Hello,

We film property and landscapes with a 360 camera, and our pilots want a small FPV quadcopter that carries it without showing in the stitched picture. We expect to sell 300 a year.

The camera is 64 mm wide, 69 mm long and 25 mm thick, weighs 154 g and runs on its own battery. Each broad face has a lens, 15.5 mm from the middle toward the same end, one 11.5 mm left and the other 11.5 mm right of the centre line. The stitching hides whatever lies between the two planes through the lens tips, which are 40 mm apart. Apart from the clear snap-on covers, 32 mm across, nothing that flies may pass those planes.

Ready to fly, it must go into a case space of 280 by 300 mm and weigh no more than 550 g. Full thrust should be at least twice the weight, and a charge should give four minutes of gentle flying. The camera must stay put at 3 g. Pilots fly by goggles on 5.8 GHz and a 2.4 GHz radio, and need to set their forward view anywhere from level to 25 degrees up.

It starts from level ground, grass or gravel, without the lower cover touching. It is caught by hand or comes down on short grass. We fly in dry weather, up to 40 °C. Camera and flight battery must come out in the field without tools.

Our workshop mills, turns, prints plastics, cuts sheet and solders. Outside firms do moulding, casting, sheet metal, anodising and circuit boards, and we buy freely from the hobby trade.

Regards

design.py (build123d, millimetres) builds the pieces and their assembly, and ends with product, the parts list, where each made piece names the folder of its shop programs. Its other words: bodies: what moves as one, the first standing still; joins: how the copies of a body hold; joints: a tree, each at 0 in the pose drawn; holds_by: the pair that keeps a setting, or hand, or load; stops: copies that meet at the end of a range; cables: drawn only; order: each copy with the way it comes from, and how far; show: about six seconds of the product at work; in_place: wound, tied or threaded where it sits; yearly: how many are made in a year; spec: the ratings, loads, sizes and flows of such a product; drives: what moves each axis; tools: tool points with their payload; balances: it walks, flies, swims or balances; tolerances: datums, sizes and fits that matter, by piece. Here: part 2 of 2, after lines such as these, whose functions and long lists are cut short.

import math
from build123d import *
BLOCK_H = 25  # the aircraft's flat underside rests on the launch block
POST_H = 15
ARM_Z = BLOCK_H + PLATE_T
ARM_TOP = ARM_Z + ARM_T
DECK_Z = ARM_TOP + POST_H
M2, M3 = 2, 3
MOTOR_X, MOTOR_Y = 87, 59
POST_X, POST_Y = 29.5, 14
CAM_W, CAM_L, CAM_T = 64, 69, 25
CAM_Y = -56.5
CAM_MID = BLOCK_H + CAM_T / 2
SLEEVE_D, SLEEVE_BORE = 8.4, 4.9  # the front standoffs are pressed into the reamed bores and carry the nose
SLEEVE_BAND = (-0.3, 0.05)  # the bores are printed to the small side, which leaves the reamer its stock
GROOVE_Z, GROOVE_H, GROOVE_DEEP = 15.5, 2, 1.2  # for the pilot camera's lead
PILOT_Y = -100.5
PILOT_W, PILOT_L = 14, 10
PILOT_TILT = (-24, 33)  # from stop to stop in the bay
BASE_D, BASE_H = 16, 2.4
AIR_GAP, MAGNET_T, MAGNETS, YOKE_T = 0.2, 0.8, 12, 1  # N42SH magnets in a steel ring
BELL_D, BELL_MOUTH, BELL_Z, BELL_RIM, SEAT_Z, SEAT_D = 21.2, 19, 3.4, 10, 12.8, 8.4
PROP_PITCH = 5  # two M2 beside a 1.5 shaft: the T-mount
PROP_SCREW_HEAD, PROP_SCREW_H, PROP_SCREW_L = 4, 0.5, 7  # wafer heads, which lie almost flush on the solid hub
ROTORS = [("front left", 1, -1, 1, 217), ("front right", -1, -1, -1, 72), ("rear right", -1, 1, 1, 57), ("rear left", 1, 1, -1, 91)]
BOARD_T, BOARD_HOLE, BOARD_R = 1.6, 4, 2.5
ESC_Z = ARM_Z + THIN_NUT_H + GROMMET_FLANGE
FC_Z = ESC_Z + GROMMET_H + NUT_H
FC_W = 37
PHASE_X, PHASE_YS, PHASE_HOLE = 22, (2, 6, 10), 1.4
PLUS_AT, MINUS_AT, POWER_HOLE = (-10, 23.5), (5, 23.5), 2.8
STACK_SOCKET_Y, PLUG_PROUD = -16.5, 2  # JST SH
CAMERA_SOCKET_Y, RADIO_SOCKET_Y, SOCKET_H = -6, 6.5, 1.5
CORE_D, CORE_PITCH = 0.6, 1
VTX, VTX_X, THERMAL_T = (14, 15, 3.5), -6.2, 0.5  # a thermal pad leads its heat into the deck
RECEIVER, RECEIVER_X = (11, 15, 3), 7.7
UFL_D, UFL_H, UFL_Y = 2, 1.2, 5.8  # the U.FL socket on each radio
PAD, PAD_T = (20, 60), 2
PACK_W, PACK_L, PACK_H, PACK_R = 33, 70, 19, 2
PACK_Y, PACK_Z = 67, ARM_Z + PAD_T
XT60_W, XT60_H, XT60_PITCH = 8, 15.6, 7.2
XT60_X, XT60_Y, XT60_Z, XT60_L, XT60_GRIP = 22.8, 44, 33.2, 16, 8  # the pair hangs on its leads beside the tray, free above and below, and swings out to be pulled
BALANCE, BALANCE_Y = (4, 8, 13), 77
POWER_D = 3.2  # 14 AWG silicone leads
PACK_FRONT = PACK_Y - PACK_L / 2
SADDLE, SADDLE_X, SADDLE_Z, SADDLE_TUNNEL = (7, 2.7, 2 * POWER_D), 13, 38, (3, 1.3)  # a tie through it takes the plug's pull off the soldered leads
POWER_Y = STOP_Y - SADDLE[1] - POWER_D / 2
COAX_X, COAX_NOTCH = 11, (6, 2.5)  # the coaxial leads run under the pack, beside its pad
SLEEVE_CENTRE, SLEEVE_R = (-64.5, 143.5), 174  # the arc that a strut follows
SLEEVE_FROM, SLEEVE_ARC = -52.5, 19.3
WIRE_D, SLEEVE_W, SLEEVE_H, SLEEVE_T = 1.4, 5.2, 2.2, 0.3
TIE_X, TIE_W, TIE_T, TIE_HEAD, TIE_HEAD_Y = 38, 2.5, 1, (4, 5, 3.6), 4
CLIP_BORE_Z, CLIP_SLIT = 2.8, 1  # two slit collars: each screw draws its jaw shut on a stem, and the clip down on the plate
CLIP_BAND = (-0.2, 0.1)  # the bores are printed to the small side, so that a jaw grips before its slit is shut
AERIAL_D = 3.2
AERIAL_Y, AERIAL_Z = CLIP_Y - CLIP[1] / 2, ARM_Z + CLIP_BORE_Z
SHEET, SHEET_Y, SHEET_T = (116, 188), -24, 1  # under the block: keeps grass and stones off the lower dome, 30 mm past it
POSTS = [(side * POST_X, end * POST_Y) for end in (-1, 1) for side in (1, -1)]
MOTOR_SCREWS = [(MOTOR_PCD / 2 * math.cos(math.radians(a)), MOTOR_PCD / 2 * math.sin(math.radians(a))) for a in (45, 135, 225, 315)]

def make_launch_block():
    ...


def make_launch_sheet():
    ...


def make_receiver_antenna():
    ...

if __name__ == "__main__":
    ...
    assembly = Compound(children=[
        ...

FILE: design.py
        Location((COAX_X, AERIAL_Y, AERIAL_Z)) * make_receiver_antenna(),  # Receiver antenna-1
        Location((0, 0, SHEET_T)) * make_launch_block(),  # Launch block-1
        Location((0, SHEET_Y, 0)) * make_launch_sheet(),  # Launch sheet-1
    ])


def wire(d, finish, *way):
    """A cable on the frame through (point, direction) pairs."""
    return {"d": d, "finish": finish, "through": [["frame", list(at), list(heading)] for at, heading in way]}


def turn_back(x, radius, z_from, z_to):
    """A lead's loop out of the battery's rear face, until it heads forward at x."""
    angles = (160, 120, 80, 40, 0)
    y, rise = PACK_BACK - radius * math.sin(math.radians(angles[0])), (z_to - z_from) / math.radians(angles[0])
    return [((x - radius + radius * math.cos(a), y + radius * math.sin(a), z_to - rise * a), (math.sin(a), -math.cos(a), rise / radius * (a > 0))) for a in map(math.radians, angles)]


def cores(*colours):
    """(offset, colour) of each core of a lead in a JST SH plug."""
    return [((k - (len(colours) - 1) / 2) * CORE_PITCH, colour) for k, colour in enumerate(colours)]


def phase_wire(side, end, lane):
    """From a motor's base through the sleeve, under the tie and round the root's nut to its hole in the speed controller."""
    radius, z = SLEEVE_R - (lane - 1) * (WIRE_D + 0.05), ARM_TOP + SLEEVE_H / 2
    way = []
    for turn in (SLEEVE_ARC + 1.6, *(SLEEVE_ARC * k / 3 for k in (3, 2, 1, 0))):
        a = math.radians(SLEEVE_FROM + turn)
        way.append(((SLEEVE_CENTRE[0] + radius * math.cos(a), SLEEVE_CENTRE[1] + radius * math.sin(a), z), (math.sin(a), -math.cos(a), 0)))
    way += [((TIE_X - 2, 2.8 + 1.5 * lane, z), (-1, 0.1, 0)), ((POST_X, 4.2 + 1.5 * lane, z + 0.4), (-1, 0.1 * lane, 0.1)), ((PHASE_X, PHASE_YS[lane], ESC_Z + BOARD_T + WIRE_D / 2), (-1, 0.4 * (lane - 1), -0.1))]
    return wire(WIRE_D, "black rubber", *[((side * x, end * y, h), (side * u, end * v, w)) for (x, y, h), (u, v, w) in way])


def plug_lead(colour, level, *start):
    """From the speed controller to the saddle, then 30 mm of free bow to the XT60; level is 1 for the upper lead, -1 for the lower."""
    tied, pin = SADDLE_Z + level * POWER_D / 2, XT60_Z + level * XT60_PITCH / 2
    return wire(POWER_D, colour, *start, ((SADDLE_X, POWER_Y, tied), (1, 0, 0)), ((18, POWER_Y, tied), (1, 0.05, 0)), ((26.5, 33.5, (tied + pin) / 2), (0, 1, (pin - tied) / 18)),
                ((XT60_X, XT60_Y + 2, pin), (0, 1, 0)))


def radio_lead(side, edge, z, *colours):
    """The cores from the flight controller to a radio's edge, in a loop long enough to plug with the deck drawn back and lifted; it passes over the USB plug's way."""
    return [wire(CORE_D, f"{colour} rubber", ((side * (FC_W / 2 - 0.5), RADIO_SOCKET_Y + u, SOCKET_Z), (side, 0, 0)), ((side * (27 + u), 1.5, RADIO_LOOP_Z), (0, -1, 0.1)), ((side * (24 + 0.7 * u), -6 - 0.7 * u, RADIO_LOOP_Z), (-side, -1, 0)),
                 ((side * 19, -7 - u, RADIO_LOOP_Z), (-side, 0.3, 0)), ((edge, -4 - u, z), (-side, 0, 0))) for u, colour in cores(*colours)]


def coax(side, x, z, *way):
    """From a radio's U.FL socket down to the tray, and under the pack to its antenna."""
    return wire(1.1, "grey rubber", ((x, UFL_Y + UFL_D / 2, z), (0, 1, 0)), *way, ((side * COAX_X, 42, COAX_Z), (0, 1, 0)), ((side * COAX_X, PACK_BACK - 2, COAX_Z), (0, 1, 0)), ((side * COAX_X, AERIAL_Y, AERIAL_Z), (0, 1, 0)))


def bought(name, material, finish, grams, **more):
    return {"bought": name, "material": material, "finish": finish, "grams": grams, **more}


def tapped(d, pitch, start, stop):
    return {"male": False, "d": d, "pitch": pitch, "from": list(start), "to": list(stop)}


def copies(name, *numbers):
    return [f"{name}-{n}" for n in numbers]


def rotor_parts(n):
    """The turning parts of motor n."""
    return [f"Motor {part}-{n}" for part in ("bell", "yoke", "shaft", "circlip")] + copies("Motor bearing inner ring", n, n + 4) + copies("Motor magnet", *range(MAGNETS * (n - 1) + 1, MAGNETS * n + 1))


def stator_parts(n):
    return [f"Motor {part}-{n}" for part in ("base", "stator", "windings")] + copies("Motor bearing outer ring", n, n + 4)


def put(names, way=None, travel=30):
    return {"put": names, "from": list(way), "travel": travel} if way else {"put": names}


MOTOR = "brushless outrunner motor 1605, 3600 KV, 16.8 V, 12 A, shaft 1.5"
CAMERA = "360 camera 64 x 69 x 25 with its own battery"
PILOT = "FPV nano camera 14 mm, 5 V 0.6 W"
PACK = "lithium polymer flight battery 4S 14.8 V 1000 mAh 75C, with XT60 and balance plugs"
STRAP = "hook-and-loop battery strap 20 x 200 with buckle"
PROPELLER = "three-blade propeller 3 inch, T-mount, bore 1.5, {}"
CARBON = {"material": "aluminium 7075-T6", "finish": "black anodised"}
PRINTED = {"material": "PA12", "finish": "#17181b plastic"}
PROPELLERS = ["Propeller CCW-1", "Propeller CW-1", "Propeller CCW-2", "Propeller CW-2"]
ABOVE, BELOW, BEHIND = (0, 0, 1), (0, 0, -1), (0, 1, 0)
FOUR = (1, 2, 3, 4)
SOCKET_Z = FC_Z + BOARD_T + SOCKET_H
LEAD_X, LEAD_Z = CAM_W / 2 + 0.7, BLOCK_H + GROOVE_Z
JOINT_Z = ESC_Z + BOARD_T + POWER_D / 2
LOOP_Y = STACK_SOCKET_Y - PLUG_PROUD
PLUG_BACK = XT60_Y + 2 * XT60_L - XT60_GRIP - 2
PACK_BACK = PACK_Y + PACK_L / 2
COAX_Z = ARM_Z + PAD_T / 2
RADIO_LOOP_Z = DECK_Z - 1.2

product = {
    "name": "FPV cinematic 360 camera quadcopter",
    "yearly": 300,
    "balances": True,
    "pieces": {
        "Bottom plate": {"folder": "bottom_plate", **CARBON},
        "Side frame": {"folder": "side_frame", **CARBON},
        "Deck": {"folder": "deck", **CARBON},
        "Cradle": {"folder": "cradle", **PRINTED},
        "Battery stop": {"folder": "battery_stop", **PRINTED},
        "Antenna clip": {"folder": "antenna_clip", **PRINTED},
        "Speed controller": {"folder": "speed_controller", "material": "FR4", "finish": "black plastic"},
        "Flight controller": {"folder": "flight_controller", "material": "FR4", "finish": "black plastic"},
        "Battery pad": {"folder": "battery_pad", "material": "rubber", "finish": "black rubber"},
        "Launch block": {"folder": "launch_block", "material": "foam", "finish": "#1c1b1a rubber"},
        "Launch sheet": {"folder": "launch_sheet", **CARBON},
        "Propeller CCW": bought(PROPELLER.format("anticlockwise"), "PC", "#1b1a1a plastic", 1.3),
        "Propeller CW": bought(PROPELLER.format("clockwise"), "PC", "#1b1a1a plastic", 1.3),
        "Motor base": bought(MOTOR, "aluminium 7075", "black anodised", 1.2, threads=[tapped(M2, 0.4, (x, y, 0), (x, y, BASE_H)) for x, y in MOTOR_SCREWS]),
        "Motor stator": bought(MOTOR, "electrical steel", "blackened steel", 3.2),
        "Motor windings": bought(MOTOR, "copper", "copper", 2.6),
        "Motor bearing outer ring": bought(MOTOR, "bearing steel", "steel", 0.15),
        "Motor bearing inner ring": bought(MOTOR, "bearing steel", "steel", 0.07),
        "Motor bell": bought(MOTOR, "aluminium 7075", "#1fa8dc paint", 1.3, threads=[tapped(M2, 0.4, (x, 0, SEAT_Z), (x, 0, BELL_RIM + 0.2)) for x in (PROP_PITCH / 2, -PROP_PITCH / 2)]),
        "Motor yoke": bought(MOTOR, "steel", "blackened steel", 2.8),
        "Motor magnet": bought(MOTOR, "neodymium", "nickel", 0.11),
        "Motor shaft": bought(MOTOR, "hardened steel", "blackened steel", 0.35),
        "Motor circlip": bought(MOTOR, "spring steel", "blackened steel", 0.012),
        "Camera body": bought(CAMERA, "PC", "#2a2b2c plastic", 136),
        "Camera screen": bought(CAMERA, "glass", "#4a4d50 paint", 2),
        "Lens ring": bought(CAMERA, "PC", "#141415 plastic", 7),
        "Lens": bought(CAMERA, "glass", "#0b0c12 paint", 1),
        "Lens dome": bought("protective lens dome 32", "PC", "clear", 1.6),
        "Pilot camera": bought(PILOT, "ABS", "black plastic", 3.3, threads=[tapped(M2, 0.4, (side * PILOT_W / 2, 0, 0), (side * (PILOT_W / 2 - 3.5), 0, 0)) for side in (1, -1)]),
        "Pilot lens": bought(PILOT, "glass", "#0d1a1c paint", 0.1),
        "Pilot plug": bought("JST 1.25 wire-to-wire plug and socket, 3 way", "PA6", "white plastic", 0.2),  # two halves that part, held by their leads
        "Video transmitter": bought("5.8 GHz video transmitter 200 mW, 7 to 25 V, 1.5 W", "FR4", "nickel", 2),
        "Thermal pad": bought("adhesive thermal pad 14 x 15 x 0.5, 1.5 W/m K", "acrylic", "light grey plastic", 0.2),
        "Receiver": bought("2.4 GHz radio receiver, 5 V 0.3 W", "FR4", "#3d2a66 plastic", 0.9),
        "Video antenna": bought("5.8 GHz circularly polarised micro antenna, right-angle stem, with U.FL lead", "copper and PVC", "black plastic", 1.8),
        "Receiver antenna": bought("2.4 GHz T dipole antenna with U.FL lead", "copper and PVC", "black plastic", 1.2),
        "Battery": bought(PACK, "pouch cells in shrink film", "#b4b9d6 plastic", 100),
        "Battery plug": bought(PACK, "PA6", "#f4b80f plastic", 3.3),
        "Balance plug": bought(PACK, "PA6", "white plastic", 0.4),  # hangs on its five-core lead
        "Aircraft plug": bought("XT60 male plug, 60 A", "PA6", "#f4b80f plastic", 3.4),
        "Strap": bought(STRAP, "fabric", "#1d1d1e rubber", 3, flexible=True),
        "Buckle": bought(STRAP, "acetal (POM)", "#2c2c2d plastic", 0.9),
        "Camera strap": bought("hook-and-loop strap 12 x 200, back to back", "fabric", "#1d1d1e rubber", 1, flexible=True),
        "Wire sleeve": bought("flat adhesive-backed wire sleeve 5 x 2", "PVC", "#1a1b1d rubber", 0.3, flexible=True),
        "Cable tie": bought("cable tie 2.5 x 100, nylon, 80 N", "PA6", "black plastic", 0.2, flexible=True),
        "Plug tie": bought("cable tie 2.5 x 100, nylon, 80 N", "PA6", "black plastic", 0.2, flexible=True),
        "Grommet": bought("M3 anti-vibration grommet for a 4 mm hole, 1.6 mm board", "silicone", "#2f6fd0 rubber", 0.07),
        "Standoff": bought("knurled aluminium standoff M3 x 15, outside 5", "aluminium 6061", "black anodised", 0.55, threads=[tapped(M3, 0.5, (0, 0, 0), (0, 0, POST_H))]),
        "Frame screw": {"bought": "ISO10642 M3x12", "finish": "blackened steel"},
        "Root screw": {"bought": "ISO10642 M3x10", "finish": "blackened steel"},  # ends below the way of a Micro-B USB plug
        "Stop screw": {"bought": "ISO10642 M3x8", "finish": "blackened steel"},
        "Stop insert": {"bought": "INSERT M3x4"},
        "Stack screw": {"bought": "ISO10642 M3x20", "finish": "blackened steel"},
        "Clip screw": {"bought": "ISO10642 M3x12", "finish": "blackened steel"},
        "Cradle screw": {"bought": "ISO4762 M3x8", "finish": "blackened steel"},
        "Deck screw": {"bought": "ISO4762 M3x8", "finish": "blackened steel"},
        "Motor screw": {"bought": "ISO4762 M2x5", "finish": "blackened steel"},
        "Pilot screw": bought("socket head screw M2 x 5 with nylon thread lock patch", "steel", "blackened steel", 0.23, threads=[{"male": True, "d": M2, "pitch": 0.4, "from": [0, 0, 0], "to": [0, 0, -5]}]),
        "Pilot washer": {"bought": "ISO7089 M2", "finish": "blackened steel"},
        "Propeller screw": bought("wafer head screw M2 x 7, head 4 x 0.5, with nylon patch", "steel", "blackened steel", 0.19, threads=[{"male": True, "d": M2, "pitch": 0.4, "from": [0, 0, 0], "to": [0, 0, -PROP_SCREW_L]}]),
        "Stack nut": {"bought": "ISO4035 M3"},  # only keeps its screw upright in the plate
        "Stack lock nut": {"bought": "ISO10511 M3"},
        "Root nut": {"bought": "ISO4032 M3", "finish": "blackened steel"},
        "Clip nut": {"bought": "ISO10511 M3"},
        "Nylon nut": {"bought": "ISO4032 M3", "material": "PA6", "finish": "black plastic", "grams": 0.05},
    },
    "bodies": {
        "frame": ["Bottom plate-1"],
        **{f"{name} rotor": rotor_parts(n) + [PROPELLERS[n - 1]] + copies("Propeller screw", 2 * n - 1, 2 * n) for n, (name, *_) in enumerate(ROTORS, 1)},
        "pilot camera": ["Pilot camera-1", "Pilot lens-1", "Pilot screw-1", "Pilot screw-2", "Pilot washer-1", "Pilot washer-2"],
    },
    # Frame, root and motor screws get thread locker; those of the propellers and the pilot camera, whose plastic it would craze, have a nylon patch
    "joins": [
        *[[f"Standoff-{n}", "Cradle-1", "press"] for n in (1, 2)],
        *[[f"Stop insert-{n}", "Battery stop-1", "press"] for n in (1, 2)],
        *[["Camera strap-1", held, "tie"] for held in ("Camera body-1", "Cradle-1")],
        *[join for n in (1, 2) for join in ([f"Lens ring-{n}", "Camera body-1", "glue"], [f"Lens-{n}", f"Lens ring-{n}", "glue"])],  # screwed and bonded by the camera's maker
        *[[f"Lens dome-{n}", f"Lens ring-{n}", "snap"] for n in (1, 2)],
        *[[f"Wire sleeve-{n}", f"Side frame-{1 if side > 0 else 2}", "glue"] for n, (_, side, *_) in enumerate(ROTORS, 1)],
        *[[f"Cable tie-{n}", f"Side frame-{n}", "tie"] for n in (1, 2)],
        ["Plug tie-1", "Battery stop-1", "tie"],
        *[["Thermal pad-1", held, "glue"] for held in ("Video transmitter-1", "Deck-1")],
        ["Receiver-1", "Deck-1", "glue"],  # double-sided tape, which also insulates it from the deck
        ["Battery pad-1", "Bottom plate-1", "glue"],
        ["Strap-1", "Battery-1", "tie"],  # drawn tight through its buckle and closed by hook and loop
        ["Aircraft plug-1", "Battery plug-1", "press"],  # gripped by two sprung contacts, and parted by hand
        *[[aerial, "Antenna clip-1", "clamp"] for aerial in ("Video antenna-1", "Receiver antenna-1")],
        ["Bottom plate-1", "Launch block-1", "rests"],  # the whole aircraft lies on it, and flies off it; the camera's strap dents the foam
        ["Launch block-1", "Launch sheet-1", "glue"],
    ],
    "joints": [
        *[{"name": name, "type": "hinge", "on": "frame", "moves": f"{name} rotor", "at": [side * MOTOR_X, end * MOTOR_Y, ARM_TOP], "axis": [0, 0, sense]} for name, side, end, sense, _ in ROTORS],
        {"name": "pilot camera tilt", "type": "hinge", "on": "frame", "moves": "pilot camera", "at": [0, PILOT_Y, CAM_MID], "axis": [-1, 0, 0], "range": list(PILOT_TILT), "holds_by": ["Pilot camera-1", "Cradle-1"]},
    ],
    "tolerances": {
        "Cradle": {"features": [{"at": [x, y, ARM_TOP - BLOCK_H + POST_H / 2], "d": SLEEVE_BORE, "size": list(SLEEVE_BAND)} for x, y in POSTS[:2]]},
        "Antenna clip": {"features": [{"at": [x, 0, CLIP_BORE_Z], "d": AERIAL_D, "size": list(CLIP_BAND)} for x in (COAX_X, -COAX_X)]},
    },
    "stops": [{"joint": "pilot camera tilt", "at": at, "between": ["Pilot camera-1", "Cradle-1"]} for at in PILOT_TILT],
    # 3600 rpm a volt is 0.00265 N m an ampere: 6 A rated, 12 A peak, 38,000 rpm at most
    # A rotor hovers at about 20,000 rpm and 0.01 N m; its peak torque lifts about 3.4 N, so that four lift 2.8 times the weight
    "drives": [{"joint": name, "by": [f"Motor stator-{n}", f"Motor bell-{n}"], "rated": 0.015, "peak": 0.03, "speed": 228000, "brake": False} for n, (name, *_) in enumerate(ROTORS, 1)],
    "tools": [{"on": "Cradle-1", "at": [0, CAM_Y, CAM_MID], "payload_kg": 0.154}],
    # Rails
    #   VBAT  14.8 V, 50 A peak: battery, XT60, 14 AWG leads, speed controller, with a shunt in the return
    #   AUX   14.8 V, 0.4 A: from VBAT through a 1 A slow-blow chip fuse, for the flight controller and the transmitter
    #   5 V   1 A: step-down converter on the flight controller, or USB, each through a Schottky diode, for pilot camera, receiver and the 3.3 V regulator
    #   3.3 V 0.6 A: regulator on the flight controller, for processor, gyroscope and on-screen display
    #   3.3 V 2 A: step-down converter on the speed controller, for its four controllers and the current amplifier
    # Loads and signals
    #   Each motor (12 A peak): six MOSFETs and a controller on the speed controller, three 24 AWG silicone phase wires; position by back-EMF, through three comparators against a star point; braking by the bridge
    #   The shunt's amplifier also feeds each controller's overcurrent comparator, which cuts the bridges at 60 A in all
    #   Throttles 1 to 4, current, AUX, two grounds: the eight-way lead between the boards
    #   Pilot camera (5 V, ground, video): its three-core lead through the white plug and the cradle's groove to J3
    #   Receiver (5 V, ground, serial both ways): its four-way lead to J4; transmitter (AUX, ground, video, video ground, control): its five-way lead to J5; a coaxial lead from each to its antenna
    #   Stop: the radio's arming switch, or a lost link, zeroes all throttles; pulling the XT60 cuts every rail
    #   As usual on FPV aircraft, the pack has no protection board and VBAT no fuse: the flight controller reads current and voltage, so that its firmware can limit the throttle and warn the pilot
    "cables": [
        *[phase_wire(side, end, lane) for _, side, end, _, _ in ROTORS for lane in range(3)],
        wire(POWER_D, "#d8322c rubber", *turn_back(25.5, 12, 43, 45.5), ((24.5, 82, 42.5), (-0.1, -1, -0.35)),
             ((XT60_X, PLUG_BACK, XT60_Z + XT60_PITCH / 2), (0, -1, 0))),
        wire(POWER_D, "black rubber", *turn_back(26.5, 11.5, 38, 37), ((25, 82, 33.5), (-0.15, -1, -0.3)),
             ((XT60_X, PLUG_BACK, XT60_Z - XT60_PITCH / 2), (0, -1, 0))),
        wire(2, "#d8322c rubber", *turn_back(22, 7.5, 47.2, 48.5), ((20.5, 90, 45.5), (-0.2, -1, -0.5)),
             (((PACK_W + BALANCE[0]) / 2, BALANCE_Y + BALANCE[1] / 2, PACK_Z + PACK_H / 2 + 2), (-0.1, -1, -0.1))),
        plug_lead("#d8322c rubber", 1, ((*PLUS_AT, JOINT_Z), (1, 0, 0.5)), ((5, POWER_Y - 0.2, SADDLE_Z + POWER_D / 2 - 0.2), (1, 0.05, 0.08))),
        plug_lead("black rubber", -1, ((*MINUS_AT, JOINT_Z), (1, 0.35, 0.6))),
        *[wire(CORE_D, f"{colour} rubber", ((x, STACK_SOCKET_Y, ESC_Z + BOARD_T + SOCKET_H), (0, -1, 0)), ((x, LOOP_Y, ESC_Z + BOARD_T + SOCKET_H), (0, -1, 0)), ((x, LOOP_Y - 2.5, FC_Z - 0.1), (0, 0, 1)),
               ((x, LOOP_Y, SOCKET_Z), (0, 1, 0)), ((x, STACK_SOCKET_Y, SOCKET_Z), (0, 1, 0))) for x, colour in cores("red", "black", "yellow", "black", *["white"] * 4)],
        {"d": 1, "finish": "black rubber", "through": [["pilot camera", [2, PILOT_Y + PILOT_L / 2, CAM_MID], [0.4, 1, 0]], ["frame", [7, -92.3, CAM_MID], [1, 0, 0]], ["frame", [12, -94.4, CAM_MID], [1, -0.8, 0]]]},
        wire(1, "black rubber", ((17, -95.5, CAM_MID), (1, 0.4, 0.2)), ((24, -91.7, LEAD_Z), (1, 0.15, 0.05)), ((30.15, -89.15, LEAD_Z), (1, 1, 0)), ((LEAD_X, -83, LEAD_Z), (0, 1, 0)), ((LEAD_X, -30, LEAD_Z), (0, 1, 0)),
             ((30.15, -23.85, LEAD_Z), (-1, 1, 0)), ((25, -19.6, LEAD_Z), (-1, 1, 0)), ((23, -12, SOCKET_Z), (0, 1, 0)), ((FC_W / 2 - 0.5, CAMERA_SOCKET_Y, SOCKET_Z), (-1, 0, 0))),
        *radio_lead(-1, VTX_X - VTX[0] / 2, DECK_Z - THERMAL_T - 1, "red", "black", "yellow", "black", "white"),
        *radio_lead(1, RECEIVER_X + RECEIVER[0] / 2, DECK_Z - 1, "red", "black", "yellow", "white"),
        coax(-1, VTX_X, DECK_Z - THERMAL_T - VTX[2] / 2 - UFL_H / 2, ((-8.5, 15, 44), (-0.5, 1, 0.1)), ((-17, 20.5, 44.4), (-1, 0.15, 0)), ((-26.5, 22, 37), (0, 0.1, -1)), ((-24, 26, 29.3), (1, 0.5, -0.3)),
             ((-16, 27.8, COAX_Z), (1, 0.25, 0)), ((-COAX_X - 0.5, PACK_FRONT + 0.5, COAX_Z), (0.3, 1, 0))),
        coax(1, RECEIVER_X, DECK_Z - RECEIVER[2] / 2 - UFL_H / 2, ((9.5, 15, 44), (0.4, 1, 0)), ((16.5, 20, 44), (1, 0.1, -0.1)), ((22.5, 20.8, 36), (0, 0.1, -1)), ((21.5, 26, COAX_Z), (-0.2, 1, 0)),
             ((16, 34.5, COAX_Z), (-1, 1, 0))),
    ],
    "order": [
        put(["Bottom plate-1"]),
        put(copies("Stack screw", *FOUR), BELOW),
        put(copies("Stack nut", *FOUR), ABOVE),
        put(copies("Side frame", 1, 2), ABOVE),
        put(copies("Root screw", 1, 2) + copies("Frame screw", 3, 4), BELOW),  # these locate the side frames
        put(copies("Root nut", 1, 2) + copies("Standoff", 3, 4), ABOVE),
        *[step for n in FOUR for step in (put(stator_parts(n) + rotor_parts(n), ABOVE), put(copies("Motor screw", *range(4 * n - 3, 4 * n + 1)), BELOW))],
        {"group": "speed controller", "steps": [put(["Speed controller-1"]), put(copies("Grommet", *FOUR), ABOVE, 10)]},
        put(["@speed controller"], ABOVE),
        put(copies("Nylon nut", *FOUR), ABOVE),
        put(copies("Wire sleeve", *FOUR), ABOVE),  # slipped over the phase wires first
        {"put": copies("Cable tie", 1, 2), "in_place": "tied"},
        {"group": "flight controller", "steps": [put(["Flight controller-1"]), put(copies("Grommet", 5, 6, 7, 8), ABOVE, 10)]},
        put(["@flight controller"], ABOVE),
        put(copies("Stack lock nut", *FOUR), ABOVE),
        {"group": "nose", "steps": [
            put(["Cradle-1"]),
            put(copies("Standoff", 1, 2), BELOW),
            put(["Pilot camera-1", "Pilot lens-1"], BEHIND, 25),
            *[put([f"{name}-{n}"], (side, 0, 0)) for n, side in ((1, 1), (2, -1)) for name in ("Pilot washer", "Pilot screw")],
            put(["Pilot plug-1"], BEHIND, 20),
        ]},
        put(["@nose"], ABOVE, 40),  # the pilot camera's lead is plugged in while the bay is open
        put(copies("Frame screw", 1, 2), BELOW),
        {"group": "antennas", "steps": [put(["Antenna clip-1"]), put(copies("Clip nut", 1, 2), ABOVE), put(["Video antenna-1", "Receiver antenna-1"], BEHIND)]},
        put(["@antennas"], ABOVE),
        put(copies("Clip screw", 1, 2), BELOW),
        # The antennas' U.FL plugs are pressed on while the deck lies on its back on the bench; it slides in last, and comes off for service after the battery stop
        {"group": "deck", "steps": [put(["Deck-1"]), put(["Thermal pad-1"], BELOW), put(["Video transmitter-1", "Receiver-1"], BELOW)]},
        {"put": ["@deck"], "path": [[0, 15, 0], [0, 0, 25]]},
        put(copies("Cradle screw", 1, 2) + copies("Deck screw", 1, 2), ABOVE),
        {"group": "stop", "steps": [put(["Battery stop-1"]), put(copies("Stop insert", 1, 2), BELOW)]},
        put(["@stop"], BEHIND),
        put(copies("Stop screw", 1, 2), BELOW),
        {"put": ["Plug tie-1"], "in_place": "tied"},
        put(["Battery pad-1"], ABOVE),
        put(["Camera body-1", "Camera screen-1"] + copies("Lens ring", 1, 2) + copies("Lens", 1, 2), BELOW, 45),
        {"put": ["Camera strap-1"], "in_place": "threaded"},
        put(["Lens dome-1"], ABOVE),
        put(["Lens dome-2"], BELOW),
        put(PROPELLERS, ABOVE),
        put(copies("Propeller screw", *range(1, 9)), ABOVE),
        put(["Battery-1"], ABOVE),
        put(["Buckle-1"], ABOVE),  # comes sewn to the strap
        {"put": ["Strap-1"], "in_place": "threaded"},
        put(["Aircraft plug-1"], (1, 0, 0), 15),  # hangs on its leads from the speed controller
        {"put": ["Battery plug-1"], "path": [[0, XT60_GRIP + 0.5, 0], [15, 0, 0]]},
        put(["Balance plug-1"], (1, 0, 0), 15),  # hangs on its lead, and is tucked against the pack last
        {"group": "launch stand", "steps": [put(["Launch sheet-1"]), put(["Launch block-1"], ABOVE)]},
        put(["@launch stand"], BELOW),
    ],
    "show": [
        {"move": {"pilot camera tilt": 25}, "seconds": 1},
        {"move": {name: 360 for name, *_ in ROTORS}, "seconds": 1, "steady": True},
        {"move": {name: 1800 for name, *_ in ROTORS}, "seconds": 2, "steady": True},
        {"move": {name: 3240 + 360 * sense for name, _, _, sense, _ in ROTORS}, "seconds": 2, "steady": True},
    ],
    "spec": {"grams": 570, "volts": 14.8,  # with the launch block and its sheet, 77 g, which stay on the ground
             "loads": [{"on": f"Motor base-{n}", "newtons": 3.4, "way": [0, 0, 1]} for n in FOUR] + [{"on": "Camera body-1", "newtons": 5, "way": [0, 0, -1]}]},  # full thrust, and the camera at 3 g
}
